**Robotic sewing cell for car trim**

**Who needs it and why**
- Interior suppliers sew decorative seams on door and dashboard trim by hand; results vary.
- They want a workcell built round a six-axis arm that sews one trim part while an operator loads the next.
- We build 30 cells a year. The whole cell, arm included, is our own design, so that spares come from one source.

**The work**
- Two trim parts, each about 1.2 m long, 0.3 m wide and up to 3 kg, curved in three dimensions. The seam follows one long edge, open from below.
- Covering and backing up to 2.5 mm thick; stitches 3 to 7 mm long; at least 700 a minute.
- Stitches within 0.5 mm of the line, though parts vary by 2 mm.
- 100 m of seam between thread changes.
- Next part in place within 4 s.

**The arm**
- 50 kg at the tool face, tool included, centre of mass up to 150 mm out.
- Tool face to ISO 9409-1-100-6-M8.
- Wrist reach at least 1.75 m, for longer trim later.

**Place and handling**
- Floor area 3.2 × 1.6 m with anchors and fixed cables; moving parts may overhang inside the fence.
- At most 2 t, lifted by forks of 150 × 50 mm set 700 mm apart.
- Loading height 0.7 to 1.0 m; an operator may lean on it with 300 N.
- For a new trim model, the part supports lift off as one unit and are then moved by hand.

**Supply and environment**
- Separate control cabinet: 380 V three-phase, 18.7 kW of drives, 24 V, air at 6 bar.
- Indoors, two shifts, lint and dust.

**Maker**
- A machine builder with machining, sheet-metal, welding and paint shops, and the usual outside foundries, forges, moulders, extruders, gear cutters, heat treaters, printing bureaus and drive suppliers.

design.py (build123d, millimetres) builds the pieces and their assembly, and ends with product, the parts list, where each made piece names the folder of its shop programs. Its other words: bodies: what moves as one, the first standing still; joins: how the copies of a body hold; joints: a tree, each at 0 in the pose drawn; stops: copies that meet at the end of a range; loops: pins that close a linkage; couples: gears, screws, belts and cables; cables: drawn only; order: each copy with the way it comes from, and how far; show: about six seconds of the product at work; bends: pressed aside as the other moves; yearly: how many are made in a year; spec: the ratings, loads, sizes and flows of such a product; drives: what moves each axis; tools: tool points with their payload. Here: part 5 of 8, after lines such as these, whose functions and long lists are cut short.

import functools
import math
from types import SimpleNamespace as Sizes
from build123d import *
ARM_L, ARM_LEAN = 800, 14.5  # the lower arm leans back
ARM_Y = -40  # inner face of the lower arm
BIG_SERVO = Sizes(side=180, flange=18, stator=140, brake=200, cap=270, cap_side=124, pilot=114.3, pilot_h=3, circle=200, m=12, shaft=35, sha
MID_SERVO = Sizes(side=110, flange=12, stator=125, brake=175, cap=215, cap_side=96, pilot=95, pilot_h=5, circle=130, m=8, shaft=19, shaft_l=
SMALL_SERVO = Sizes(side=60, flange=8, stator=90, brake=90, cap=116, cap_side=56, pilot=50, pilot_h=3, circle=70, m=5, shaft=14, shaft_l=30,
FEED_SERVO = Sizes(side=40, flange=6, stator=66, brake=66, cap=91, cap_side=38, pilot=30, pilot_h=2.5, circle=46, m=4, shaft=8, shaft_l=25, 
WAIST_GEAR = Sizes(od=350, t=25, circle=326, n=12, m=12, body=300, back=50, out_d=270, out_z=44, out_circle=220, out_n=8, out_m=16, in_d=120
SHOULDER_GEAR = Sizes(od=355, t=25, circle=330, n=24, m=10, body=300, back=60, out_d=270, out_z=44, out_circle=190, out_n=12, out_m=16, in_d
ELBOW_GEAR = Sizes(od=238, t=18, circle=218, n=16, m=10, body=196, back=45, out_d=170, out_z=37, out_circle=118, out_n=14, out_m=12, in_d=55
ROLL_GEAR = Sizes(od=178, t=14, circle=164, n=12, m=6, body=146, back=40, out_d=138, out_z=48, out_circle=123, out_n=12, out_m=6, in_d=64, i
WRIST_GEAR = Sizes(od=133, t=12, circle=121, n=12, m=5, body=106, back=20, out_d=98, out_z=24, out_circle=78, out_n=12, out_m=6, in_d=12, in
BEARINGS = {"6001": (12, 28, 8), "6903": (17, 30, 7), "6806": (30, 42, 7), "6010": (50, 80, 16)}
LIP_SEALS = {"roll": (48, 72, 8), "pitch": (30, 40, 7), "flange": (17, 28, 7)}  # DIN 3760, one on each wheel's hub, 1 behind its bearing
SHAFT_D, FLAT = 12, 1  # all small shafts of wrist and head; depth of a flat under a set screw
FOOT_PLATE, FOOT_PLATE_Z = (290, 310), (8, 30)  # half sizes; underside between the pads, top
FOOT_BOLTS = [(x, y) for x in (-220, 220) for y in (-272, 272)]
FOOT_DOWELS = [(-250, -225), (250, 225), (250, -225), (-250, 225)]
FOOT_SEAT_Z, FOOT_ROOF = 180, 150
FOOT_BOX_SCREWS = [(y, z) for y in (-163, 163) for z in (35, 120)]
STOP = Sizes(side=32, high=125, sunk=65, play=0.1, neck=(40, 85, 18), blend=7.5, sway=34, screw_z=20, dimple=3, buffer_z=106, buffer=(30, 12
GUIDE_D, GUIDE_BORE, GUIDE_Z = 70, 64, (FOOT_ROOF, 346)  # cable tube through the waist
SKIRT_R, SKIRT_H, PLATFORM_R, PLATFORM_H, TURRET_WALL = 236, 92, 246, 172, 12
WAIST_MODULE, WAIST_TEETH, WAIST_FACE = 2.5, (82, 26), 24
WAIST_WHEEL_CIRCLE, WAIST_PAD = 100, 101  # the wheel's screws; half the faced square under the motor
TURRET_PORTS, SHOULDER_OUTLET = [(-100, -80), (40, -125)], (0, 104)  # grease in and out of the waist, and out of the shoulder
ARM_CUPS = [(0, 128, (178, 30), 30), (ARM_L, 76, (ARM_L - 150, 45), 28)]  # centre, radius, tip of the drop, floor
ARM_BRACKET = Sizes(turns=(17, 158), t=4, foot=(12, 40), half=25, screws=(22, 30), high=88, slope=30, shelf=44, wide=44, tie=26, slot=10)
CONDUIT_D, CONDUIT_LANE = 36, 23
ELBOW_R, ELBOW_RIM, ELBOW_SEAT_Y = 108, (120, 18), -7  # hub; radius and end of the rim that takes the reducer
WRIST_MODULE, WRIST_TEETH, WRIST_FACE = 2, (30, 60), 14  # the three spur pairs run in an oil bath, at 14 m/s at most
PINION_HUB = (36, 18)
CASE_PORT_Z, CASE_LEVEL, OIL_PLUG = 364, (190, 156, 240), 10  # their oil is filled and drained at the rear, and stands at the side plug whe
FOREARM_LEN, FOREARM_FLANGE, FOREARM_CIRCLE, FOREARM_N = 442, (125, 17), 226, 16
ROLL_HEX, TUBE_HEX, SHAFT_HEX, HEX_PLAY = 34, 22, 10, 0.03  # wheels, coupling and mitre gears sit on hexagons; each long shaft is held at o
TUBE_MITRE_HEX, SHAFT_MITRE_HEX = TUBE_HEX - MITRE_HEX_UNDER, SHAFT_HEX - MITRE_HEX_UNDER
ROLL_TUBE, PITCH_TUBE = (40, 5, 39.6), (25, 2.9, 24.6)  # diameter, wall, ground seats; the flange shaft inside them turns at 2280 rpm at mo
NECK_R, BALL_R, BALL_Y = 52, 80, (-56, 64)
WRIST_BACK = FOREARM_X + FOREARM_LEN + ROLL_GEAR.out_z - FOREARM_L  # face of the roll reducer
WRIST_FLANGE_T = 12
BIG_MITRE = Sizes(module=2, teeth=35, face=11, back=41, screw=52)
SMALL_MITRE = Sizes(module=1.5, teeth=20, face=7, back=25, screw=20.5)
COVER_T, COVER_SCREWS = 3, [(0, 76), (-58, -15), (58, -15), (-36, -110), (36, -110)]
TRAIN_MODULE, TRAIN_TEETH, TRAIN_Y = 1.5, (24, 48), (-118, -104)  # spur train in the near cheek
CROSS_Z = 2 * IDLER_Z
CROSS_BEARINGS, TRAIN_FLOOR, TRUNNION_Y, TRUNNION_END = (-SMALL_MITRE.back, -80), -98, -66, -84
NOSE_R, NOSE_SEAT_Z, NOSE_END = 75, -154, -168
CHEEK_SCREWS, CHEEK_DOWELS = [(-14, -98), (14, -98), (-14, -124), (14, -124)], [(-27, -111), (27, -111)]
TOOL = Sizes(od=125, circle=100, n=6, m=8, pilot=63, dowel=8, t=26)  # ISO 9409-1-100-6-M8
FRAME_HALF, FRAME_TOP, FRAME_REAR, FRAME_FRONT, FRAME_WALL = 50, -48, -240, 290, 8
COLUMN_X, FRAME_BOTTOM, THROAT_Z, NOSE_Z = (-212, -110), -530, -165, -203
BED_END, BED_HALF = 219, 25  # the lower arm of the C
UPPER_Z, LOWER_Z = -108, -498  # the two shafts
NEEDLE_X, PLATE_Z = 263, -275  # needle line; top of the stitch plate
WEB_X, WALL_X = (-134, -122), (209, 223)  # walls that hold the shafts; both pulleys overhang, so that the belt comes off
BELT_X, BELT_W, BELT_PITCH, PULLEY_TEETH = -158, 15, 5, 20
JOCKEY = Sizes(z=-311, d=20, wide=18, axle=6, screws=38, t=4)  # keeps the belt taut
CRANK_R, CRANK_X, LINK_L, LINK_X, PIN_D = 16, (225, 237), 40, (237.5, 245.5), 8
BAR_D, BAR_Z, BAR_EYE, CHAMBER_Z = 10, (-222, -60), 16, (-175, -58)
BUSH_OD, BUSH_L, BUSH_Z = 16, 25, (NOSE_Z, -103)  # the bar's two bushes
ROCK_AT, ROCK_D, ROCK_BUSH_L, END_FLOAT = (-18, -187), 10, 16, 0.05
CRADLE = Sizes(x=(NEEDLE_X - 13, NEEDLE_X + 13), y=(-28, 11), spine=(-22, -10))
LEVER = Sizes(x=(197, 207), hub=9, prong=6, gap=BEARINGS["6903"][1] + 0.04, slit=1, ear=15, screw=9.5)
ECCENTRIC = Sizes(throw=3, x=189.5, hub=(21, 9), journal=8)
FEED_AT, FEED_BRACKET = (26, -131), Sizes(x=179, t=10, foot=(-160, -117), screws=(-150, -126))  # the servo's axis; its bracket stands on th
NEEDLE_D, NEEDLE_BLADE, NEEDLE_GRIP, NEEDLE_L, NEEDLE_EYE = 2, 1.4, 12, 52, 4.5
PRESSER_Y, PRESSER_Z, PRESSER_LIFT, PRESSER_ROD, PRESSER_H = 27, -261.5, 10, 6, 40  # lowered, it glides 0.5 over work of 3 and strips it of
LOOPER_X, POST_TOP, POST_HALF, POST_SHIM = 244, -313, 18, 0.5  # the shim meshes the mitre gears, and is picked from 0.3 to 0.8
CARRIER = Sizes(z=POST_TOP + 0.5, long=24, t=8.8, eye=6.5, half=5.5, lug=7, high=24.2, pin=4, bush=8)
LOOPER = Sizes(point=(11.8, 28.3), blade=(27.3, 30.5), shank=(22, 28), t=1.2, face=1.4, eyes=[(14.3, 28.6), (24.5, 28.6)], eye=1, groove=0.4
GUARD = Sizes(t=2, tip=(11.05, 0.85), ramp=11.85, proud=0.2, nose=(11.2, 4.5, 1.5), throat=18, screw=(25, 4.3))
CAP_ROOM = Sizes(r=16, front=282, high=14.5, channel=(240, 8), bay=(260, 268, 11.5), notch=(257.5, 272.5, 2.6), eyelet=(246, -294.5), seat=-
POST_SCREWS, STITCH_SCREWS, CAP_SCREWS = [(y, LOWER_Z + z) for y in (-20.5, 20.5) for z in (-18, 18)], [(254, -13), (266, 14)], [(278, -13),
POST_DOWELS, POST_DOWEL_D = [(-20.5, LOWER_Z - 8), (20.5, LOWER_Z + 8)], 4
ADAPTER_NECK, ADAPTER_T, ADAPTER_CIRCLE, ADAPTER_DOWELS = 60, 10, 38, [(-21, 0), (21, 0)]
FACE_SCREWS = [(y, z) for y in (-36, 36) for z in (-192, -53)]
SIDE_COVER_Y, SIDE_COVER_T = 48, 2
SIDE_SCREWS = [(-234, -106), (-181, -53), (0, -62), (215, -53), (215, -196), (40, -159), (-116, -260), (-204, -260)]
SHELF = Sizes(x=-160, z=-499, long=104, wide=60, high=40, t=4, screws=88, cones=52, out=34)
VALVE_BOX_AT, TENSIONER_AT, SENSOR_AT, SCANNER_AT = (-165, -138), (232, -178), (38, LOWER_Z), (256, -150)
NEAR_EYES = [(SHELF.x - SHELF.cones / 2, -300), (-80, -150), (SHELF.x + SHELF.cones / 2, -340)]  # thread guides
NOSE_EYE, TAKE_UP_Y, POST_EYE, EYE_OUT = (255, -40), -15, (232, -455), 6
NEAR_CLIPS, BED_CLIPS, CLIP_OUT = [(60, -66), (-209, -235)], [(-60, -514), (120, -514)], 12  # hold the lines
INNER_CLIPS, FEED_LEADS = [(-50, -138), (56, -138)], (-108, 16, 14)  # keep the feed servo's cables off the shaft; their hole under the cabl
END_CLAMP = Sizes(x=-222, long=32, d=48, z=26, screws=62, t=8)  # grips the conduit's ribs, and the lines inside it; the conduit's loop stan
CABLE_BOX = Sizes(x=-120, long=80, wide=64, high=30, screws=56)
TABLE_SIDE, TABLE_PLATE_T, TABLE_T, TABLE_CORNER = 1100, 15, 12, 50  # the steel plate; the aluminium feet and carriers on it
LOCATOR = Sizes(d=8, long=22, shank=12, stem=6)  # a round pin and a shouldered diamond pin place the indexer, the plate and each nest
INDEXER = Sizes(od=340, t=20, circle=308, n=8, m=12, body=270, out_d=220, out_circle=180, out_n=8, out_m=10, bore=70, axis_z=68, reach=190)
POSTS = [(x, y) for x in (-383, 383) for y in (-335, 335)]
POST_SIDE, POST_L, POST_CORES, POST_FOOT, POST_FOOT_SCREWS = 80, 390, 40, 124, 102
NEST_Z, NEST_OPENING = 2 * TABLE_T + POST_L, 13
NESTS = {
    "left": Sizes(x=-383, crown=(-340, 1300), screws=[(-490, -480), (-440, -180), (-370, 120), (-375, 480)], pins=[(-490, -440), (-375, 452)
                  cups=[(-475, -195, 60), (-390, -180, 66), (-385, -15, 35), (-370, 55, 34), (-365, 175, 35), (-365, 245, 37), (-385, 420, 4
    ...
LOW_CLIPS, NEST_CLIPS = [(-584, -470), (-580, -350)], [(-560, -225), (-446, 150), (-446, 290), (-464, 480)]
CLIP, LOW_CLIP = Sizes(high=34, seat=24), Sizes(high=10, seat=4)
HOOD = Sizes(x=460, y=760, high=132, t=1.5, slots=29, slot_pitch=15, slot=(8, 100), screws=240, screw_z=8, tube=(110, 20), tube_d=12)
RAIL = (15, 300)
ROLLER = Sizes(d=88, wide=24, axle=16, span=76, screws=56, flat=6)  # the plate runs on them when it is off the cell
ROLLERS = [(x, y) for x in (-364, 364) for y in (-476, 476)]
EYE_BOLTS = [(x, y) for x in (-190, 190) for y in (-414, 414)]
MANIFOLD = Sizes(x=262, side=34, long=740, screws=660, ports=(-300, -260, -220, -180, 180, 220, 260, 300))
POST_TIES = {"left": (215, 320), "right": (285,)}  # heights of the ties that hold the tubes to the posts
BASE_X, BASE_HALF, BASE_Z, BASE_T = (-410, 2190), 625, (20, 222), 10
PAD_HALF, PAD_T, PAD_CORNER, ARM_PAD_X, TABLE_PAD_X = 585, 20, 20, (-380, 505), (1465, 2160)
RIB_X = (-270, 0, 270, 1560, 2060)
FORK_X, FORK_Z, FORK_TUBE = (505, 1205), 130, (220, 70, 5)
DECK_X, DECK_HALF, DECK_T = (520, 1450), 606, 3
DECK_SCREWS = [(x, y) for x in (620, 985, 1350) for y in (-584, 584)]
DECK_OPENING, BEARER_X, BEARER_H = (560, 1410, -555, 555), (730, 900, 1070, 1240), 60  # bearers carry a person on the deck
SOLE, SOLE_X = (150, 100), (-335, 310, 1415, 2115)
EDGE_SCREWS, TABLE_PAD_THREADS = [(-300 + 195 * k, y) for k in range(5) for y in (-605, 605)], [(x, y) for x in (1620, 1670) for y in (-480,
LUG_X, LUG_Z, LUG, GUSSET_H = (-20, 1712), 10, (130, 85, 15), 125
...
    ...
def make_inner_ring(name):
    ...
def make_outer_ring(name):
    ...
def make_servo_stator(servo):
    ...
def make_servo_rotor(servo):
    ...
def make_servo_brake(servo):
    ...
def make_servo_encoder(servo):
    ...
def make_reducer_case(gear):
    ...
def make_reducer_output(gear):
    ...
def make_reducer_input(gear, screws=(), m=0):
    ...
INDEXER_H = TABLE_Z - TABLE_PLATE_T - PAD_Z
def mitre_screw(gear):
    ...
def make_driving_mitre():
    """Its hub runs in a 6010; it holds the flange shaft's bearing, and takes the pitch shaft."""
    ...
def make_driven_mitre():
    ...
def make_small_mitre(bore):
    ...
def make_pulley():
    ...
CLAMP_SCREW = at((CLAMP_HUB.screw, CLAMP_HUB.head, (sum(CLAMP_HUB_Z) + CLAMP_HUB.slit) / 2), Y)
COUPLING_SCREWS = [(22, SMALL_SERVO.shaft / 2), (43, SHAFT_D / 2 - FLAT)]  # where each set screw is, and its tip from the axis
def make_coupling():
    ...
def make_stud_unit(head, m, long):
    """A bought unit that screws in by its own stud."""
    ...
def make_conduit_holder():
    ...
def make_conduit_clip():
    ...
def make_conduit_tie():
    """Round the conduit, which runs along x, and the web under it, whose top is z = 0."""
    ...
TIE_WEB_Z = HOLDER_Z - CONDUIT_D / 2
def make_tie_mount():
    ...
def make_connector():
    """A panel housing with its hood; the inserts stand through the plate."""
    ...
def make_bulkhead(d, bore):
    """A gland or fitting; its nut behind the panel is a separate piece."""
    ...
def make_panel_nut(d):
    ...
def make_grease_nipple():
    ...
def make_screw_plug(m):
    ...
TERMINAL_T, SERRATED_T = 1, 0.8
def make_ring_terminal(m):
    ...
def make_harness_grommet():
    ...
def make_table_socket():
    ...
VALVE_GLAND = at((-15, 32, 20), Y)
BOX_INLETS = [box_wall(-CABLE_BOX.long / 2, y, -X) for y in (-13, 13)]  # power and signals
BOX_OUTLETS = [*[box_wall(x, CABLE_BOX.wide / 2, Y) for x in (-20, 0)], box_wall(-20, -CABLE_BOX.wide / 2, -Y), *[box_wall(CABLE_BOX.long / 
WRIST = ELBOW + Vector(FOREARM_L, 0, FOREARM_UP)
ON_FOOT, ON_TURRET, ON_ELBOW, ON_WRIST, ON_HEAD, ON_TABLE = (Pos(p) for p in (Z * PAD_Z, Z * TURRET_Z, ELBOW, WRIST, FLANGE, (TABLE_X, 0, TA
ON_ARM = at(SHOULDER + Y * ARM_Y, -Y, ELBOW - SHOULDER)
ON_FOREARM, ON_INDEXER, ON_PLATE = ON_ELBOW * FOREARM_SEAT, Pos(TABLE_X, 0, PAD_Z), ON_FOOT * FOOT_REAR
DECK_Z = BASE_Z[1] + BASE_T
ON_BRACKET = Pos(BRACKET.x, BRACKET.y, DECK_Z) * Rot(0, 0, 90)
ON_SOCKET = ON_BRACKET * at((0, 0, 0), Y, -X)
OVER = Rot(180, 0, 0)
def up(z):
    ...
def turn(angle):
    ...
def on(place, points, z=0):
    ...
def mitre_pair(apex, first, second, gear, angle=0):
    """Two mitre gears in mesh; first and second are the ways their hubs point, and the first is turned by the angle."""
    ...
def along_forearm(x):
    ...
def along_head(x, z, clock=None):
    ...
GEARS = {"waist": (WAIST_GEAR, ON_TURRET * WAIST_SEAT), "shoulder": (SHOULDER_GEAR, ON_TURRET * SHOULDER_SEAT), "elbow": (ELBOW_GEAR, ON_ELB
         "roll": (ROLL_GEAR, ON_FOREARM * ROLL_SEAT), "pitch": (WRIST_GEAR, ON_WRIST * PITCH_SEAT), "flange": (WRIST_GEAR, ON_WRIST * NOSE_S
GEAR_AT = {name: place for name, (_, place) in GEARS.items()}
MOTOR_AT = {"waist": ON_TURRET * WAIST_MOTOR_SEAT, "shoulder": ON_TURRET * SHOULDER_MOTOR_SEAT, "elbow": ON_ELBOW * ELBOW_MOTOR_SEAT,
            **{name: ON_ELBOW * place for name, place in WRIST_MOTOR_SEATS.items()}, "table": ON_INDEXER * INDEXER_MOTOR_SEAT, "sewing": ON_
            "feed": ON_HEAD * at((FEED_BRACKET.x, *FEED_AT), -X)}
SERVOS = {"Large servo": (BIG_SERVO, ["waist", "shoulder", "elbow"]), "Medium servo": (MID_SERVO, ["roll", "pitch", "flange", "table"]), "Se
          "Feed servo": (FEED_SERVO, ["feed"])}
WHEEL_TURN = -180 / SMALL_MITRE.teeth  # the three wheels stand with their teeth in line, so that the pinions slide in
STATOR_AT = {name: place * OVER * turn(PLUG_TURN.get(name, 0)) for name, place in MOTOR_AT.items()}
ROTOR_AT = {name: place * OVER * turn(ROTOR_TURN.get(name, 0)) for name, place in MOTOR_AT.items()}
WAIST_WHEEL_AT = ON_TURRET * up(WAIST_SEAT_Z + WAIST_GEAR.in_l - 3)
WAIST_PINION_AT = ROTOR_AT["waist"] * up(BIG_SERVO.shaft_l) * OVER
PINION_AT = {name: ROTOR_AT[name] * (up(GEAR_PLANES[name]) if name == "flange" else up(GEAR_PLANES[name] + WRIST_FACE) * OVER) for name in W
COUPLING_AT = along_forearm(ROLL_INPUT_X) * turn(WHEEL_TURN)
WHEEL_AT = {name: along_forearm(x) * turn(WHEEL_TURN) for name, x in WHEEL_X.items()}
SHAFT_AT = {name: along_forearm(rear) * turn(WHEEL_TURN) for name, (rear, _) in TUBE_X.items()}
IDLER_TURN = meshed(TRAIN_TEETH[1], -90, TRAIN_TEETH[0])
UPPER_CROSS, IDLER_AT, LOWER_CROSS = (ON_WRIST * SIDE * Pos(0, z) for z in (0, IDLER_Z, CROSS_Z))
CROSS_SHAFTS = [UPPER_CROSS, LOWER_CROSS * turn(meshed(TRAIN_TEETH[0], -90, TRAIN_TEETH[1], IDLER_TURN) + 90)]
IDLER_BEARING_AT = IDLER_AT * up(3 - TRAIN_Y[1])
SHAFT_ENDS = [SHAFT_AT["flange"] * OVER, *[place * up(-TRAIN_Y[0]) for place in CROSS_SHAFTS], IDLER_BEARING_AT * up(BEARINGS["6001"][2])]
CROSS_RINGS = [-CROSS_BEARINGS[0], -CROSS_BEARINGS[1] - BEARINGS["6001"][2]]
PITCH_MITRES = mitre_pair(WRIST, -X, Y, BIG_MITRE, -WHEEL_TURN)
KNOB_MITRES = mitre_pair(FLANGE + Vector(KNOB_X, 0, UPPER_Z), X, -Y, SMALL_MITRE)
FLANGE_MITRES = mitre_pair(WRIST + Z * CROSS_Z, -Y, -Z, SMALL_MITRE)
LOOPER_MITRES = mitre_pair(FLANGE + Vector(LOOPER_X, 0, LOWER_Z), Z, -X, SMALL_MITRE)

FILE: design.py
BOARD_AT = ON_PLATE * Pos(*BOARD.at, CONNECTOR_T - BOARD.stand) * OVER
CRANK_AT, STUD_AT = along_head(CRANK_X[0], UPPER_Z, Z), along_head(NEEDLE_X, UPPER_Z + CRANK_R - LINK_L, Z)
BAR_AT, PRESSER_AT = ON_HEAD * Pos(NEEDLE_X, 0, BAR_Z[0]), ON_HEAD * Pos(NEEDLE_X, 0, PRESSER_Z)
CYLINDER_AT = ON_HEAD * Pos(NEEDLE_X, PRESSER_Y, NOSE_Z)
LINK_AT, ON_ROCK = along_head(LINK_X[0], UPPER_Z + CRANK_R, -Z), ON_HEAD * at((0, *ROCK_AT), X)
ECCENTRIC_AT, LEVER_AT = ROTOR_AT["feed"] * Pos(ECCENTRIC.throw, 0, ECCENTRIC.x - FEED_BRACKET.x), ON_ROCK * up(LEVER.x[0] + END_FLOAT)
ON_POST_SHAFT = ON_HEAD * Pos(LOOPER_X, 0)
LOOPER_CRANK_AT = ON_POST_SHAFT * up(LOOPER_CRANK_Z)
PIVOT_AT = ON_POST_SHAFT * Pos(*LOOPER_PIVOT, CARRIER.z)
CARRIER_AT = PIVOT_AT * turn(-math.degrees(math.asin(LOOPER_PIVOT[1] / CARRIER.long)))
LOOPER_AT, ROLLER_PIN_AT = CARRIER_AT * LOOPER_SEAT, CARRIER_AT * Pos(CARRIER.long, 0, -4.4)
ON_NEAR, ON_FAR, ON_BED, ON_FACE = ON_HEAD * NEAR_FACE, ON_HEAD * FAR_FACE, ON_HEAD * BED_FACE, along_head(FRAME_FRONT, 0)
SHELVES = [ON_HEAD * Pos(SHELF.x, -FRAME_HALF, SHELF.z) * turn(180), ON_HEAD * Pos(SHELF.x, FRAME_HALF, SHELF.z)]
SPOOLS = on(SHELVES[0], CONE_PINS, SHELF.t) + on(SHELVES[1], CONE_PINS[1:], SHELF.t)
AXLES = [place * turn(90) for place in on(ON_TABLE, ROLLERS, -TABLE_PLATE_T - ROLLER.flat)]
HOLDERS = [ON_ELBOW * CASE_HOLDERS[0], ON_ELBOW * CASE_HOLDERS[1], ON_FOREARM * FOREARM_HOLDER, at((BASE_X[0], REAR_HOLDER.y, REAR_HOLDER.z), -X, (0, *polar(1, 180 - REAR_HOLDER.slope)))]
JOCKEY_AT = ON_HEAD * at((BELT_X, FRAME_WALL - FRAME_HALF, JOCKEY.z), Y)
ON_POST, ON_TENSIONER = ON_HEAD * POST_SIDE_FACE, ON_NEAR * Pos(TENSIONER_AT)
PULLEYS, GUARD_AT = [along_head(BELT_X, z, -Z) for z in (UPPER_Z, LOWER_Z)], CARRIER_AT * up(CARRIER.high)
ON_CABLE_BOX, END_CLAMP_AT = (ON_HEAD * FRAME_PAD * Pos(size.x, 0) for size in (CABLE_BOX, END_CLAMP))
EARTHS = [ON_PLATE * Pos(FOOT_EARTH) * OVER * turn(180), ON_SOCKET * Pos(-BRACKET.spare[0], BRACKET.spare_z) * turn(-90),  # through connector plate and bracket
          ON_FOOT * FOOT_EARTH_SEAT, Pos(*BASE_EARTH, DECK_Z) * turn(180)]  # into foot and base; a serrated washer under each terminal cuts through the paint
CONNECTORS, CONDUIT_GLAND, AIR_BULKHEAD = on(ON_PLATE, FOOT_SOCKETS, CONNECTOR_T), *on(ON_PLATE, [CONDUIT_AT, AIR_INLET], CONNECTOR_T)
ARM_LANES = (56, 14)  # of the two conduits in the lower arm
ARM_BRACKETS, TIE_MOUNT_AT = [ON_ARM * place for place in ARM_BRACKET_SEATS], ON_FOREARM * FOREARM_HOLDER * Pos(TIE_MOUNT_HOLE)
ARM_TIES = [[bracket * SHELF_AT * Pos(ARM_BRACKET.tie, side * way * CONDUIT_LANE) for bracket, way in zip(ARM_BRACKETS, (1, -1))] for side in (1, -1)]
FOREARM_TIE = TIE_MOUNT_AT * up(TIE_WEB_Z)
BONDS = [ON_TURRET * TURRET_EARTH, ON_ELBOW * ELBOW_EARTH, ON_HEAD * HEAD_EARTH]  # each link that carries a motor has an earth wire of its own
SIDES = (-1, 1)
LUGS = [Pos(x, way * BASE_HALF, LUG_Z) * turn(90 + 90 * way) for way in SIDES for x in LUG_X]

BALL_RACES = {  # name: size, places
    "Roll shaft bearing": ("6010", [along_forearm(WHEEL_X["roll"] + ROLL_SHOULDER)]),
    "Pitch shaft bearing": ("6806", [along_forearm(WHEEL_X["roll"])]),
    "Flange shaft bearing": ("6903", [along_forearm(WHEEL_X["pitch"])]),
    "Mitre bearing": ("6010", [ON_WRIST * BACK * up(MITRE_BEARING_X)]),
    "Pilot bearing": ("6001", [ON_WRIST * BACK * up(30)]),
    "Trunnion bearing": ("6010", [UPPER_CROSS * up(-TRUNNION_Y)]),
    "Cross shaft bearing": ("6001", [place * up(z) for place in (UPPER_CROSS, LOWER_CROSS) for z in CROSS_RINGS]),
    "Idler bearing": ("6001", [IDLER_BEARING_AT]),
    "Head bearing": ("6001", [along_head(WEB_X[0], UPPER_Z), along_head(WALL_X[1] - 8, UPPER_Z), along_head(WEB_X[1], LOWER_Z), along_head(BED_END - 8, LOWER_Z),
                              ON_POST_SHAFT * up(POST_BEARING_Z[0]), ON_POST_SHAFT * up(POST_BEARING_Z[1] - 8)]),
    "Feed bearing": ("6903", [ECCENTRIC_AT * up(ECCENTRIC.hub[1])]),
}
WIDE_RACES = ("Pilot bearing", "Cross shaft bearing")  # these small ones are pressed on both rings, which takes 17 um of their clearance: C4; all others are C3
SEAL_AT = {axis: BALL_RACES[name][1][0] * up(BEARINGS[BALL_RACES[name][0]][2] + 1) for axis in LIP_SEALS for name in [f"{axis.title()} shaft bearing"]}


def located(place, points, z):
    """A round pin on the first point and a diamond pin on the second, its lands across the line between them."""
    (x0, y0), (x1, y1) = points[:2]
    return [pin * turn(math.degrees(math.atan2(y1 - y0, x1 - x0))) for pin in on(place, points[:2], z)]


FOOT_PINS = located(ON_FOOT, FOOT_DOWELS, -16)
LOCATORS = [located(ON_INDEXER, INDEXER_PINS, -LOCATOR.shank), located(ON_INDEXER * up(INDEXER_H) * OVER, TABLE_PINS, -LOCATOR.shank), *[located(ON_TABLE, nest.pins, NEST_Z - LOCATOR.shank) for nest in NESTS.values()]]
PLACES = {  # of all that comes more than once
    "Base side": [Pos(0, y) * SIDE for y in (BASE_T - BASE_HALF, BASE_HALF)],
    "Cross plate": [Pos(x, 0) * FRONT for x in (*[x - BASE_T / 2 for x in RIB_X], BASE_X[1] - BASE_T)],
    "Fork tube": [Pos(x, 0, FORK_Z) * SIDE for x in FORK_X],
    "Deck bearer": [Pos(x - BASE_T / 2, 0) * FRONT for x in BEARER_X],
    "Sole": [Pos(x, way * (BASE_HALF - SOLE[1] / 2)) for way in SIDES for x in SOLE_X],
    "Base lug": LUGS,
    "Gusset": [lug * at((x, 0, LUG[2]), -X, -Y) for lug in LUGS for x in (BASE_T - LUG[0] / 2, LUG[0] / 2)],
    "Locating pin": [pins[0] for pins in LOCATORS], "Diamond pin": [pins[1] for pins in LOCATORS],
    "Stop buffer": [ON_FOOT * STOP_SEAT * face for face in STOP_FACES],
    "Harness plug": CONNECTORS, "Cell case": [Pos(*CELL_CASE.at, BASE_Z[1] + PAD_T), ON_PLATE * Pos(*ARM_CELL_AT, CONNECTOR_T)],
    "Standoff": [place * OVER for place in on(ON_PLATE, grid(*BOARD.screws, BOARD.at), CONNECTOR_T)],
    "Grease nipple": [*on(ON_TURRET * TURRET_PORT_SEAT, TURRET_PORTS[:1]), *[ON_ARM * Pos(centre, 0, floor - 2) for centre, _, _, floor in ARM_CUPS]],
    "Grease plug": [*on(ON_TURRET * TURRET_PORT_SEAT, TURRET_PORTS[1:]), *on(ON_TURRET * SHOULDER_MOTOR_SEAT, [SHOULDER_OUTLET]), ON_ELBOW * ELBOW_OUTLET_SEAT],
    "Oil plug": [ON_ELBOW * place for place in OIL_PORTS],
    "Wrist grease plug": [ON_WRIST * place * up(-1) for place in WRIST_PORTS + NOSE_PORTS + TRAIN_PORTS],

    "Serrated washer": EARTHS, "Earth terminal": [place * up(SERRATED_T) for place in EARTHS], "Earth nut": [place * up(SERRATED_T + TERMINAL_T) for place in EARTHS[:2]], "Link earth terminal": BONDS,
    "Socket nut": [place * OVER for place in on(ON_SOCKET, flipped(SOCKET_SCREWS), -BRACKET.t)],
    "Conduit holder": HOLDERS, "Conduit bracket": ARM_BRACKETS, "Conduit tie": [*ARM_TIES[0], *ARM_TIES[1], FOREARM_TIE],
    "Cheek dowel": on(ON_WRIST * BRIDGE_END, CHEEK_DOWELS, -14),
    "Wrist pinion": list(PINION_AT.values()),
    "Cross shaft": CROSS_SHAFTS, "Cross gear": [place * up(-TRAIN_Y[1]) for place in CROSS_SHAFTS],
    "End washer": SHAFT_ENDS, "Cross shaft circlip": [place * up(-CROSS_BEARINGS[1]) for place in (UPPER_CROSS, LOWER_CROSS)],
    "Bearing spacer": [place * up(CROSS_RINGS[0] + BEARINGS["6001"][2]) for place in (UPPER_CROSS, LOWER_CROSS)],
    "Mitre gear": [*mitre_pair(WRIST, -Y, -X, SMALL_MITRE)[::-1], *FLANGE_MITRES],
    "Set mitre gear": [LOOPER_MITRES[1] * turn(LOWER_MITRE_TURN - 180 / SMALL_MITRE.teeth), LOOPER_MITRES[0] * turn(180), KNOB_MITRES[1] * turn(-90), KNOB_MITRES[0] * turn(180)],  # turned so that a key reaches each set screw
    "Wrist cover": [ON_WRIST * NEAR_COVER, ON_WRIST * BRIDGE_END * up(FAR_CHEEK_T)],
    "Cable gland": [ON_NEAR * Pos(VALVE_BOX_AT) * VALVE_GLAND, *[ON_CABLE_BOX * place for place in BOX_OUTLETS]], "Inlet gland": [ON_CABLE_BOX * place for place in BOX_INLETS],
    "Needle bush": [ON_HEAD * Pos(NEEDLE_X, 0, z) for z in BUSH_Z],
    "Rock shaft bush": [ON_ROCK * up(x) for x in (LEVER.x[1], CRADLE.x[0] - END_FLOAT - ROCK_BUSH_L)], "Link bush": on(LINK_AT, [(0, 0), (LINK_L, 0)]),
    "Thin spacer": [along_head(WALL_X[1], UPPER_Z), ON_POST_SHAFT * up(POST_BEARING_Z[1])],
    "Head dowel": on(ON_HEAD, ADAPTER_DOWELS, FRAME_TOP - LOCATOR.shank), "Post dowel": on(along_head(BED_END - 8, 0), POST_DOWELS),
    "Cap plug": [ON_HEAD * Pos(LOOPER_X, 0, POST_BASE[0]), along_head(COLUMN_X[0], LOWER_Z)],
    "Cone shelf": SHELVES, "Spool pin": SPOOLS, "Spool nut": [place * up(-SHELF.t) * OVER for place in SPOOLS],
    "Thread guide": [ON_NEAR * Pos(p) * turn(angle) for p, angle in zip(NEAR_EYES, (72, 25, 20))],
    "Thread eye": [ON_HEAD * Pos(*NOSE_EYE, NOSE_Z) * turn(60) * OVER, ON_HEAD * Pos(NEEDLE_X, TAKE_UP_Y, NOSE_Z) * turn(80) * OVER, ON_POST * Pos(POST_EYE) * turn(65)],
    "Line clip": [ON_NEAR * Pos(NEAR_CLIPS[0]), ON_NEAR * Pos(NEAR_CLIPS[1]) * turn(85), *on(ON_BED, BED_CLIPS), *[place * OVER for place in on(ON_NEAR, INNER_CLIPS, -FRAME_WALL)]],
    "Roller axle": AXLES, "Roller": [place * FRONT for place in AXLES],
    "Post foot": on(ON_TABLE, POSTS), "Table post": on(ON_TABLE, POSTS, TABLE_T),
    "Nest clip": on(ON_TABLE, NEST_CLIPS, NEST_Z), "Low nest clip": on(ON_TABLE, LOW_CLIPS, NEST_Z),
    "Post tie": [ON_TABLE * Pos(x, y, z) * turn(180 * (x < 0)) for side, nest in NESTS.items() for x, y in POSTS if x == nest.x for z in POST_TIES[side]],
    "Vacuum fitting": [place * OVER for nest in NESTS.values() for place in on(ON_TABLE, ports(nest), NEST_Z)],
    "Suction cup": [ON_TABLE * Pos(x, y, NEST_Z + floor) for nest in NESTS.values() for x, y, floor in nest.cups],
    "Hood grommet": [ON_TABLE * at((way * HOOD.x / 2, *HOOD.tube), X * way) for way in SIDES],
    "Post foot washer": on(ON_TABLE, POST_FOOT_HOLES, TABLE_T),
    "Hood rail": on(ON_TABLE, pair((0, 0), 0, 2 * RAIL_Y)),
    "Manifold": on(ON_TABLE, pair((0, 0), 2 * MANIFOLD.x)),
    "Eye bolt": on(ON_TABLE, EYE_BOLTS),
    **{f"Wrist reducer {part}": [GEAR_AT["pitch"], GEAR_AT["flange"]] for part in ("case", "output")},
    "Wrist reducer input": [PITCH_MITRES[1] * up(BALL_Y[1]), FLANGE_MITRES[1] * up(CROSS_Z - NOSE_SEAT_Z)],
    **{f"{name} {part}": [(ROTOR_AT if part == "rotor" else STATOR_AT)[axis] for axis in axes] for name, (_, axes) in SERVOS.items() for part in ("stator", "rotor", "brake", "encoder")},
    **{f"{name} {part} ring": places for name, (_, places) in BALL_RACES.items() for part in ("inner", "outer")},
}


def case_screws(name):
    gear, place = GEARS[name]
    return on(place, ring(gear.circle, gear.n), gear.t)


def motor_screws(name, servo):
    return on(MOTOR_AT[name], ring(servo.circle, 4), servo.flange)


def output_screws(gear, place):
    return on(place, ring(gear.out_circle, gear.out_n))


MITRE_FLATS = 3 * [SHAFT_MITRE_HEX] + [SHAFT_HEX] + 4 * [SHAFT_D - 2 * FLAT]  # under the set screws: three wrist shafts, the flange reducer's input, the head's shafts
CAP, BUTTON, SUNK, HEXAGON, SET = "ISO4762", "ISO7380", "ISO10642", "ISO4017", "ISO4026"
SCREWS = {  # name: body, standard, thread, length, places
    "Levelling screw": ("base", CAP, 16, 40, [lug * Pos(*LUG_SCREW, 40 - LUG_Z) for lug in LUGS]),
    "Deck screw": ("base", BUTTON, 6, 12, on(HERE, DECK_SCREWS, DECK_Z + DECK_T)),
    "Edge screw": ("base", BUTTON, 6, 10, on(HERE, EDGE_SCREWS, DECK_Z)),
    "Bracket screw": ("base", CAP, 6, 12, on(HERE, BRACKET_SCREWS, DECK_Z + BRACKET.t)),
    "Socket screw": ("base", CAP, 5, 18, on(ON_SOCKET, flipped(SOCKET_SCREWS), 7)),
    "Earth screw": ("base", CAP, 8, 16, [place * up(-t) * OVER for place, t in zip(EARTHS, (CONNECTOR_T, BRACKET.t))]),
    "Frame earth screw": ("base", CAP, 8, 12, [place * up(SERRATED_T + TERMINAL_T) for place in EARTHS[2:]]),
    "Link earth screw": (None, CAP, 6, 10, [place * up(TERMINAL_T) for place in BONDS]),
    "Foot bolt": ("base", CAP, 20, 50, on(ON_FOOT, FOOT_BOLTS, FOOT_PLATE_Z[1] - 2)),
    "Stop screw": ("base", SET, 10, 30, [ON_FOOT * STOP_SEAT * STOP_SCREW * up(30 - STOP.dimple)]),
    "Connector plate screw": ("base", CAP, 6, 12, on(ON_PLATE, FOOT_BOX_SCREWS, CONNECTOR_T)),
    "Connector screw": ("base", CAP, 4, 8, on(ON_PLATE, CONNECTOR_SCREWS, CONNECTOR_T + 4)),
    "Board screw": ("base", CAP, 3, 6, [place * up(BOARD.stand + BOARD.t) for place in PLACES["Standoff"]]),
    "Waist output screw": ("base", CAP, 16, 55, output_screws(WAIST_GEAR, ON_FOOT * up(FOOT_ROOF + 2) * OVER)),
    "Waist case screw": ("turret", CAP, 12, 50, case_screws("waist")),
    "Waist wheel screw": ("waist wheel", CAP, 6, 20, on(WAIST_WHEEL_AT, ring(WAIST_WHEEL_CIRCLE, 6), WAIST_FACE - 10)),
    "Waist pinion screw": ("waist rotor", SET, 6, 8, [WAIST_PINION_AT * at((0, BIG_SERVO.shaft / 2 + 8, WAIST_FACE + 10), Y)]),
    "Waist motor screw": ("turret", CAP, 12, 35, motor_screws("waist", BIG_SERVO)),
    "Shoulder case screw": ("turret", CAP, 10, 45, case_screws("shoulder")),
    "Shoulder motor screw": ("turret", CAP, 12, 35, motor_screws("shoulder", BIG_SERVO)),
    "Shoulder output screw": ("lower arm", CAP, 16, 50, output_screws(SHOULDER_GEAR, ON_ARM * up(ARM_CUPS[0][3] - 2))),
    "Elbow output screw": ("lower arm", CAP, 12, 45, output_screws(ELBOW_GEAR, ON_ARM * Pos(ARM_L, 0, ARM_CUPS[1][3] - 2))),
    "Elbow case screw": ("forearm", CAP, 10, 30, case_screws("elbow")),
    "Elbow motor screw": ("forearm", CAP, 12, 35, motor_screws("elbow", BIG_SERVO)),
    "Forearm screw": ("forearm", CAP, 8, 30, on(ON_FOREARM, ring(FOREARM_CIRCLE, FOREARM_N), FOREARM_FLANGE[1])),
    "Wrist motor screw": ("forearm", CAP, 8, 25, [place for name in WRIST_MOTORS for place in motor_screws(name, MID_SERVO)]),
    **{f"{name.title()} pinion screw": (f"{name} rotor", SET, 6, 8, [place * at((0, MID_SERVO.shaft / 2 + 8, WRIST_FACE + PINION_HUB[1] / 2), Y)]) for name, place in PINION_AT.items()},
    "Holder screw": (None, CAP, 6, 18, [place for holder in HOLDERS for place in on(holder, HOLDER_HOLES, 10)]),
    "Conduit bracket screw": ("lower arm", CAP, 6, 14, [place for bracket in ARM_BRACKETS for place in on(bracket, ARM_BRACKET_SCREWS, ARM_BRACKET.t)]),
    "Roll case screw": ("forearm", CAP, 6, 25, case_screws("roll")),
    "Roll coupling screw": ("roll input", CAP, 4, 14, on(COUPLING_AT * OVER, ROLL_INPUT_SCREWS, 7)),
    "Roll wheel screw": ("roll shaft", SET, 6, 6, [WHEEL_AT["roll"] * ROLL_WHEEL_SCREW * up(ROLL_TUBE[2] / 2 + 6)]),
    "Pitch shaft screw": ("pitch shaft", SET, 5, 12, [PITCH_MITRES[0] * mitre_screw(BIG_MITRE) * up(TUBE_MITRE_HEX / 2 + 12)]),
    **{f"{name} shaft screw": (f"{name.lower()} shaft", BUTTON, 6, 12, [place * up(1.6)]) for name, place in zip(("Flange", "Upper cross", "Lower cross"), SHAFT_ENDS)},
    "Idler screw": ("swing", BUTTON, 6, 12, [SHAFT_ENDS[3] * up(1.6)]),
    "Roll output screw": ("wrist", CAP, 6, 20, output_screws(ROLL_GEAR, ON_WRIST * at((WRIST_BACK + WRIST_FLANGE_T, 0, 0), X))),
    "Pitch case screw": ("wrist", CAP, 5, 22, case_screws("pitch")),
    "Pitch output screw": ("swing", CAP, 6, 20, on(ON_WRIST * BRIDGE_END, WRIST_OUTPUT_SCREWS, FAR_CHEEK_T - 7)),
    "Cheek screw": ("swing", CAP, 6, 25, on(ON_WRIST * BRIDGE_END, CHEEK_SCREWS, FAR_CHEEK_T - 7)),
    "Wrist cover screw": ("swing", BUTTON, 4, 10, [place for cover in PLACES["Wrist cover"] for place in on(cover, COVER_SCREWS, COVER_T)]),
    "Flange case screw": ("swing", CAP, 5, 22, case_screws("flange")),
    "Flange output screw": ("head", CAP, 6, 20, on(ON_HEAD * OVER, WRIST_OUTPUT_SCREWS, -10)),
    "Adapter bolt": ("head", HEXAGON, 8, 20, on(ON_HEAD * OVER, TOOL_HOLES, ADAPTER_T)),
    "Adapter screw": ("head", CAP, 8, 40, on(ON_HEAD, ring(ADAPTER_CIRCLE, 4), -22)),
    "Sewing motor screw": ("head", CAP, 5, 18, motor_screws("sewing", SMALL_SERVO)),
    "Feed motor screw": ("head", CAP, 4, 14, motor_screws("feed", FEED_SERVO)),
    "Feed bracket screw": ("head", BUTTON, 5, 20, on(ON_HEAD * FEED_SCREW_SEAT, FEED_BRACKET_SCREWS)),
    "End clamp screw": ("head", CAP, 6, 18, on(ON_HEAD * FRAME_PAD, END_CLAMP_SCREWS, END_CLAMP.t)),
    "Jockey screw": ("head", CAP, 4, 10, on(JOCKEY_AT, pair((0, 0), 0, JOCKEY.screws), JOCKEY.t)),
    "Trimmer screw": ("head", CAP, 4, 10, on(ON_POST, TRIMMER_HOLES, 4)),
    "Post screw": ("head", CAP, 4, 65, on(along_head(POST_FRONT, 0), POST_SCREWS)),
    "Post cap screw": ("head", CAP, 3, 25, on(ON_HEAD, CAP_SCREWS, CAP_ROOM.seat)),
    "Stitch plate screw": ("head", SUNK, 3, 10, on(ON_HEAD, STITCH_SCREWS, PLATE_Z)),
    "Face cover screw": ("head", CAP, 4, 22, on(ON_FACE, FACE_SCREWS, 14)),
    "Side cover screw": ("head", BUTTON, 4, 10, on(ON_FAR, flipped(SIDE_SCREWS), SIDE_COVER_T)),
    "Shelf screw": ("head", CAP, 4, 12, on(ON_NEAR, SHELF_SCREWS, SHELF.t) + on(ON_FAR, flipped(SHELF_SCREWS), SIDE_COVER_T + SHELF.t)),
    "Unit screw": ("head", CAP, 4, 12, on(ON_NEAR, VALVE_BOX_SCREWS + TENSIONER_SCREWS, 6) + on(ON_BED, SENSOR_SCREWS, 4) + on(ON_FAR, flipped(SCANNER_SCREWS), 6) + on(ON_HEAD * FRAME_PAD, CABLE_BOX_SCREWS, 6)),
    "Crank screw": ("upper shaft", SET, 5, 16, [CRANK_AT * at((FLAT - SHAFT_D / 2 - 16, 0, 6), -X)]),
    "Coupling screw": ("upper shaft", SET, 4, 6, [ROTOR_AT["sewing"] * at((-tip - 6, 0, z), -X) for z, tip in COUPLING_SCREWS]),
    "Mitre screw": (None, SET, 4, 5, [place * mitre_screw(SMALL_MITRE) * up(across / 2 + 5) for place, across in zip(PLACES["Mitre gear"] + PLACES["Set mitre gear"], MITRE_FLATS)]),
    "Upper pulley screw": ("upper shaft", SET, 4, 5, [PULLEYS[0] * at((0, SHAFT_D / 2 - FLAT + 5, PULLEY_SCREW_Z), Y)]),
    "Lower pulley screw": ("lower shaft", CAP, 4, 12, [PULLEYS[1] * CLAMP_SCREW]),
    "Stud screw": ("needle bar", SET, 5, 8, [STUD_AT * up(BAR_D / 2 + 8)]),
    "Needle screw": ("needle bar", SET, 3, 4, [BAR_AT * at((NEEDLE_D / 2 + 4, 0, 6), X)]),
    "Presser screw": ("presser", SET, 4, 4, [PRESSER_AT * at((PRESSER_ROD / 2 + 4, PRESSER_Y, 21), X)]),
    "Eccentric screw": ("feed", SET, 4, 8, [ECCENTRIC_AT * ECCENTRIC_SCREW * up(FEED_SERVO.shaft / 2 - FEED_SERVO.flat + 8)]),
    "Lever screw": ("needle frame", CAP, 4, 16, [LEVER_AT * LEVER_SCREW]),
    "Looper crank screw": ("looper shaft", SET, 4, 5, [LOOPER_CRANK_AT * LOOPER_CRANK_SCREW * up(SHAFT_D / 2 - FLAT + 5)]),
    "Looper screw": ("looper", CAP, 3, 6, on(LOOPER_AT, LOOPER.screws, LOOPER.t)),
    "Guard screw": ("looper", BUTTON, 3, 6, on(GUARD_AT, [GUARD.screw], GUARD.t)),
    "Indexer screw": ("base", CAP, 12, 40, on(ON_INDEXER, INDEXER_SCREWS, INDEXER.t)),
    "Table motor screw": ("base", CAP, 8, 25, motor_screws("table", MID_SERVO)),
    "Cell case screw": ("base", CAP, 4, 12, [place for case in PLACES["Cell case"] for place in on(case, pair((0, 0), CELL_CASE.screws), 4)]),
    "Table screw": ("table", CAP, 10, 30, on(ON_TABLE, TABLE_SCREWS)),
    "Axle screw": ("table", CAP, 6, 25, [place for axle in AXLES for place in on(axle * OVER, pair((0, 0), ROLLER.screws), ROLLER.flat)]),
    "Rail screw": ("table", CAP, 6, 25, on(ON_TABLE, RAIL_SCREWS, RAIL[0])),
    "Hood screw": ("table", BUTTON, 5, 12, [place for way in (-Y, Y) for place in on(ON_TABLE * at(way * HOOD.y / 2 + Z * HOOD.screw_z, way), pair((0, 0), HOOD.screws))]),
    "Manifold screw": ("table", CAP, 6, 35, on(ON_TABLE, MANIFOLD_SCREWS, 26)),
    "Island screw": ("table", CAP, 6, 25, on(ON_TABLE, ISLAND_SCREWS, 16)),
    "Post foot screw": ("table", CAP, 10, 25, on(ON_TABLE, POST_FOOT_HOLES, TABLE_T + 2)),
    "Lower post screw": ("table", SUNK, 8, 25, [place for foot in PLACES["Post foot"] for place in on(foot * OVER, grid(POST_CORES, POST_CORES))]),
    "Upper post screw": ("table", SUNK, 8, 25, [place for nest in NESTS.values() for place in on(ON_TABLE, post_tops(nest), NEST_Z)]),
    "Nest screw": ("table", CAP, 8, 20, [place * OVER for nest in NESTS.values() for place in on(ON_TABLE, nest.screws, NEST_Z - TABLE_T)]),
    "Clip screw": ("table", CAP, 6, 35, on(ON_TABLE, NEST_CLIPS, NEST_Z + CLIP.seat)),
    "Low clip screw": ("table", CAP, 6, 16, on(ON_TABLE, LOW_CLIPS, NEST_Z + LOW_CLIP.seat)),
}
PLACES.update({name: places for name, (*_, places) in SCREWS.items()})


def copies(name, piece):
    return [place * piece for place in PLACES[name]]


def screws(name):
    return copies(name, make_screw(*SCREWS[name][1:4]))


def rings(name):
    size = BALL_RACES[name.rsplit(" ", 2)[0]][0]
    return copies(name, make_inner_ring(size) if "inner" in name else make_outer_ring(size))


if __name__ == "__main__":
    assembly = Compound(children=[
        *copies("Base side", make_base_side()),  # Base side
        *copies("Cross plate", make_cross_plate()),  # Cross plate
        Pos(BASE_X[0], 0) * FRONT * make_rear_plate(),  # Rear plate-1
        *copies("Fork tube", make_fork_tube()),  # Fork tube
        *copies("Deck bearer", make_deck_bearer()),  # Deck bearer
        up(BASE_Z[1]) * make_base_top(),  # Base top-1
        up(BASE_Z[1]) * make_arm_pad(),  # Arm pad-1
        up(BASE_Z[1]) * make_table_pad(),  # Table pad-1
        *copies("Sole", make_sole()),  # Sole
        *copies("Base lug", make_base_lug()),  # Base lug
        *copies("Gusset", make_gusset()),  # Gusset
        up(DECK_Z) * make_deck_cover(),  # Deck cover-1
        ON_BRACKET * make_plug_bracket(),  # Plug bracket-1
        ON_SOCKET * Pos(*flipped([BRACKET.socket])[0]) * make_table_socket(),  # Table socket-1
        *copies("Socket nut", make_nut(5, 8, 4.7, 1.5)),  # Socket nut
        *copies("Serrated washer", make_sleeve(8.4, 15, SERRATED_T)),  # Serrated washer
        *copies("Earth terminal", make_ring_terminal(8)),  # Earth terminal
        *copies("Link earth terminal", make_ring_terminal(6)),  # Link earth terminal
        *copies("Earth nut", make_nut(8, 13, 6.8, 2.4)),  # Earth nut
        ON_FOOT * make_foot(),  # Foot-1
        FOOT_PINS[0] * make_dowel(8, 60),  # Foot dowel-1
        FOOT_PINS[1] * make_diamond_pin(8, 60, 16),  # Foot diamond pin-1

        ON_FOOT * make_guide_tube(),  # Guide tube-1
        ON_FOOT * STOP_SEAT * make_waist_stop(),  # Waist stop-1
        *copies("Stop buffer", make_stud_unit(rod(STOP.buffer[0], 0, STOP.buffer[1]), 6, 8)),  # Stop buffer
        ON_PLATE * make_connector_plate(),  # Connector plate-1
        *copies("Harness plug", make_connector()),  # Harness plug
        CONDUIT_GLAND * make_bulkhead(40, 30),  # Conduit gland-1
        CONDUIT_GLAND * up(-CONNECTOR_T - 5) * make_panel_nut(40),  # Conduit gland nut-1
        AIR_BULKHEAD * make_bulkhead(16, 6),  # Air bulkhead-1
        AIR_BULKHEAD * up(-CONNECTOR_T - 5) * make_panel_nut(16),  # Air bulkhead nut-1
        *copies("Standoff", make_sleeve(3, 4.2, BOARD.stand)),  # Standoff
        BOARD_AT * make_backup_board(),  # Backup board-1
        ON_TURRET * make_turret(),  # Turret-1
        ON_TURRET * up(PLATFORM_H - 32) * make_sleeve(GUIDE_D, 90, 10),  # Waist seal-1
        ON_TURRET * make_harness_grommet(),  # Harness grommet-1
        ON_TURRET * TURRET_CLIP_SEAT * make_conduit_clip(),  # Conduit clip-1
        GEAR_AT["waist"] * make_reducer_case(WAIST_GEAR),  # Waist reducer case-1
        GEAR_AT["waist"] * make_reducer_output(WAIST_GEAR),  # Waist reducer output-1
        GEAR_AT["waist"] * make_reducer_input(WAIST_GEAR, ring(WAIST_WHEEL_CIRCLE, 6), 6),  # Waist reducer input-1
        WAIST_WHEEL_AT * make_waist_wheel(),  # Waist wheel-1
        WAIST_PINION_AT * make_waist_pinion(),  # Waist pinion-1
        GEAR_AT["shoulder"] * make_reducer_case(SHOULDER_GEAR),  # Shoulder reducer case-1
        ON_ARM * up(ARM_Y) * make_reducer_output(SHOULDER_GEAR),  # Shoulder reducer output-1
        GEAR_AT["shoulder"] * make_reducer_input(SHOULDER_GEAR),  # Shoulder reducer input-1
        ON_ARM * make_lower_arm(),  # Lower arm-1
        GEAR_AT["elbow"] * make_reducer_case(ELBOW_GEAR),  # Elbow reducer case-1
        ON_ARM * Pos(ARM_L, 0, ARM_Y - ELBOW_SEAT_Y) * make_reducer_output(ELBOW_GEAR),  # Elbow reducer output-1
        GEAR_AT["elbow"] * make_reducer_input(ELBOW_GEAR),  # Elbow reducer input-1
        ON_ELBOW * make_elbow_housing(),  # Elbow housing-1
        *copies("Large servo stator", make_servo_stator(BIG_SERVO)),  # Large servo stator
        *copies("Large servo rotor", make_servo_rotor(BIG_SERVO)),  # Large servo rotor
        *copies("Large servo brake", make_servo_brake(BIG_SERVO)),  # Large servo brake
        *copies("Large servo encoder", make_servo_encoder(BIG_SERVO)),  # Large servo encoder
        *copies("Medium servo stator", make_servo_stator(MID_SERVO)),  # Medium servo stator
        *copies("Medium servo rotor", make_servo_rotor(MID_SERVO)),  # Medium servo rotor
        *copies("Medium servo brake", make_servo_brake(MID_SERVO)),  # Medium servo brake
        *copies("Medium servo encoder", make_servo_encoder(MID_SERVO)),  # Medium servo encoder
        *copies("Grease nipple", make_grease_nipple()),  # Grease nipple
        *copies("Grease plug", make_screw_plug(6)),  # Grease plug
        *copies("Oil plug", make_screw_plug(OIL_PLUG)),  # Oil plug
        *copies("Wrist grease plug", make_screw(SET, 8, 8)),  # Wrist grease plug
        *copies("Conduit holder", make_conduit_holder()),  # Conduit holder
        *copies("Conduit tie", make_conduit_tie()),  # Conduit tie
        *copies("Conduit bracket", make_conduit_bracket()),  # Conduit bracket
        TIE_MOUNT_AT * make_tie_mount(),  # Tie mount-1
        *copies("Wrist pinion", make_wrist_pinion()),  # Wrist pinion
        WHEEL_AT["roll"] * make_roll_wheel(),  # Roll wheel-1
        WHEEL_AT["pitch"] * make_pitch_wheel(),  # Pitch wheel-1
        WHEEL_AT["flange"] * make_flange_wheel(),  # Flange wheel-1
        SHAFT_AT["roll"] * make_roll_shaft(),  # Roll shaft-1
        SHAFT_AT["pitch"] * make_pitch_shaft(),  # Pitch shaft-1
        SHAFT_AT["flange"] * make_flange_shaft(),  # Flange shaft-1
        SEAL_AT["roll"] * make_sleeve(*LIP_SEALS["roll"]),  # Roll wheel seal-1
        SEAL_AT["pitch"] * make_sleeve(*LIP_SEALS["pitch"]),  # Pitch wheel seal-1
        SEAL_AT["flange"] * make_sleeve(*LIP_SEALS["flange"]),  # Flange wheel seal-1
        WHEEL_AT["flange"] * make_end_cap(),  # Flange wheel cap-1
        COUPLING_AT * make_roll_coupling(),  # Roll coupling-1
        ON_FOREARM * make_forearm(),  # Forearm-1
        GEAR_AT["roll"] * make_reducer_case(ROLL_GEAR),  # Roll reducer case-1
        GEAR_AT["roll"] * make_reducer_output(ROLL_GEAR),  # Roll reducer output-1
        GEAR_AT["roll"] * turn(WHEEL_TURN) * make_reducer_input(ROLL_GEAR, ROLL_INPUT_SCREWS, 4),  # Roll reducer input-1
        ON_WRIST * make_wrist_body(),  # Wrist body-1
        PITCH_MITRES[0] * make_driving_mitre(),  # Driving pitch mitre-1
        PITCH_MITRES[1] * make_driven_mitre(),  # Driven pitch mitre-1
        ON_WRIST * BACK * up(MITRE_CLIP_X) * make_circlip("6010"),  # Mitre circlip-1
        *copies("Wrist reducer case", make_reducer_case(WRIST_GEAR)),  # Wrist reducer case
        *copies("Wrist reducer output", make_reducer_output(WRIST_GEAR)),  # Wrist reducer output
        *copies("Wrist reducer input", make_reducer_input(WRIST_GEAR)),  # Wrist reducer input
        ON_WRIST * make_swing_housing(),  # Swing housing-1
        ON_WRIST * BRIDGE_END * make_far_cheek(),  # Far cheek-1
        *copies("Cheek dowel", make_dowel(8, 30)),  # Cheek dowel
        *copies("Wrist cover", make_wrist_cover()),  # Wrist cover
        *copies("Cross shaft", make_cross_shaft()),  # Cross shaft
        *copies("Cross gear", make_cross_gear()),  # Cross gear
        *copies("Cross shaft circlip", make_circlip("6001")),  # Cross shaft circlip
        *copies("End washer", make_sleeve(6.4, 18, 1.6)),  # End washer
        *copies("Bearing spacer", make_bearing_spacer()),  # Bearing spacer
        IDLER_AT * up(-TRAIN_FLOOR) * make_idler_pin(),  # Idler pin-1
        IDLER_AT * up(-TRAIN_Y[1]) * turn(IDLER_TURN) * make_idler_gear(),  # Idler gear-1
        *copies("Mitre gear", make_small_mitre(hexagon(SHAFT_HEX + HEX_PLAY))),  # Mitre gear
        ON_HEAD * OVER * make_tool_flange(),  # Tool flange-1
        ON_HEAD * Pos(*TOOL_DOWEL[0], -9) * make_dowel(TOOL.dowel, 20),  # Tool dowel-1
        ON_HEAD * make_head_adapter(),  # Head adapter-1
        *copies("Head dowel", make_dowel(LOCATOR.d, LOCATOR.long)),  # Head dowel
        ON_HEAD * make_head_frame(),  # Head frame-1
        ON_FAR * make_side_cover(),  # Side cover-1
        ON_FACE * make_face_cover(),  # Face cover-1
        STATOR_AT["sewing"] * make_servo_stator(SMALL_SERVO),  # Sewing servo stator-1
        ROTOR_AT["sewing"] * make_servo_rotor(SMALL_SERVO),  # Sewing servo rotor-1
        STATOR_AT["sewing"] * make_servo_encoder(SMALL_SERVO),  # Sewing servo encoder-1
        ROTOR_AT["sewing"] * make_coupling(),  # Sewing coupling-1
        along_head(UPPER_SHAFT_X[0], UPPER_Z, Z) * make_upper_shaft(),  # Upper shaft-1
        along_head(LOWER_SHAFT_X[0], LOWER_Z) * make_lower_shaft(),  # Lower shaft-1
        PULLEYS[0] * make_pulley(),  # Pulley-1
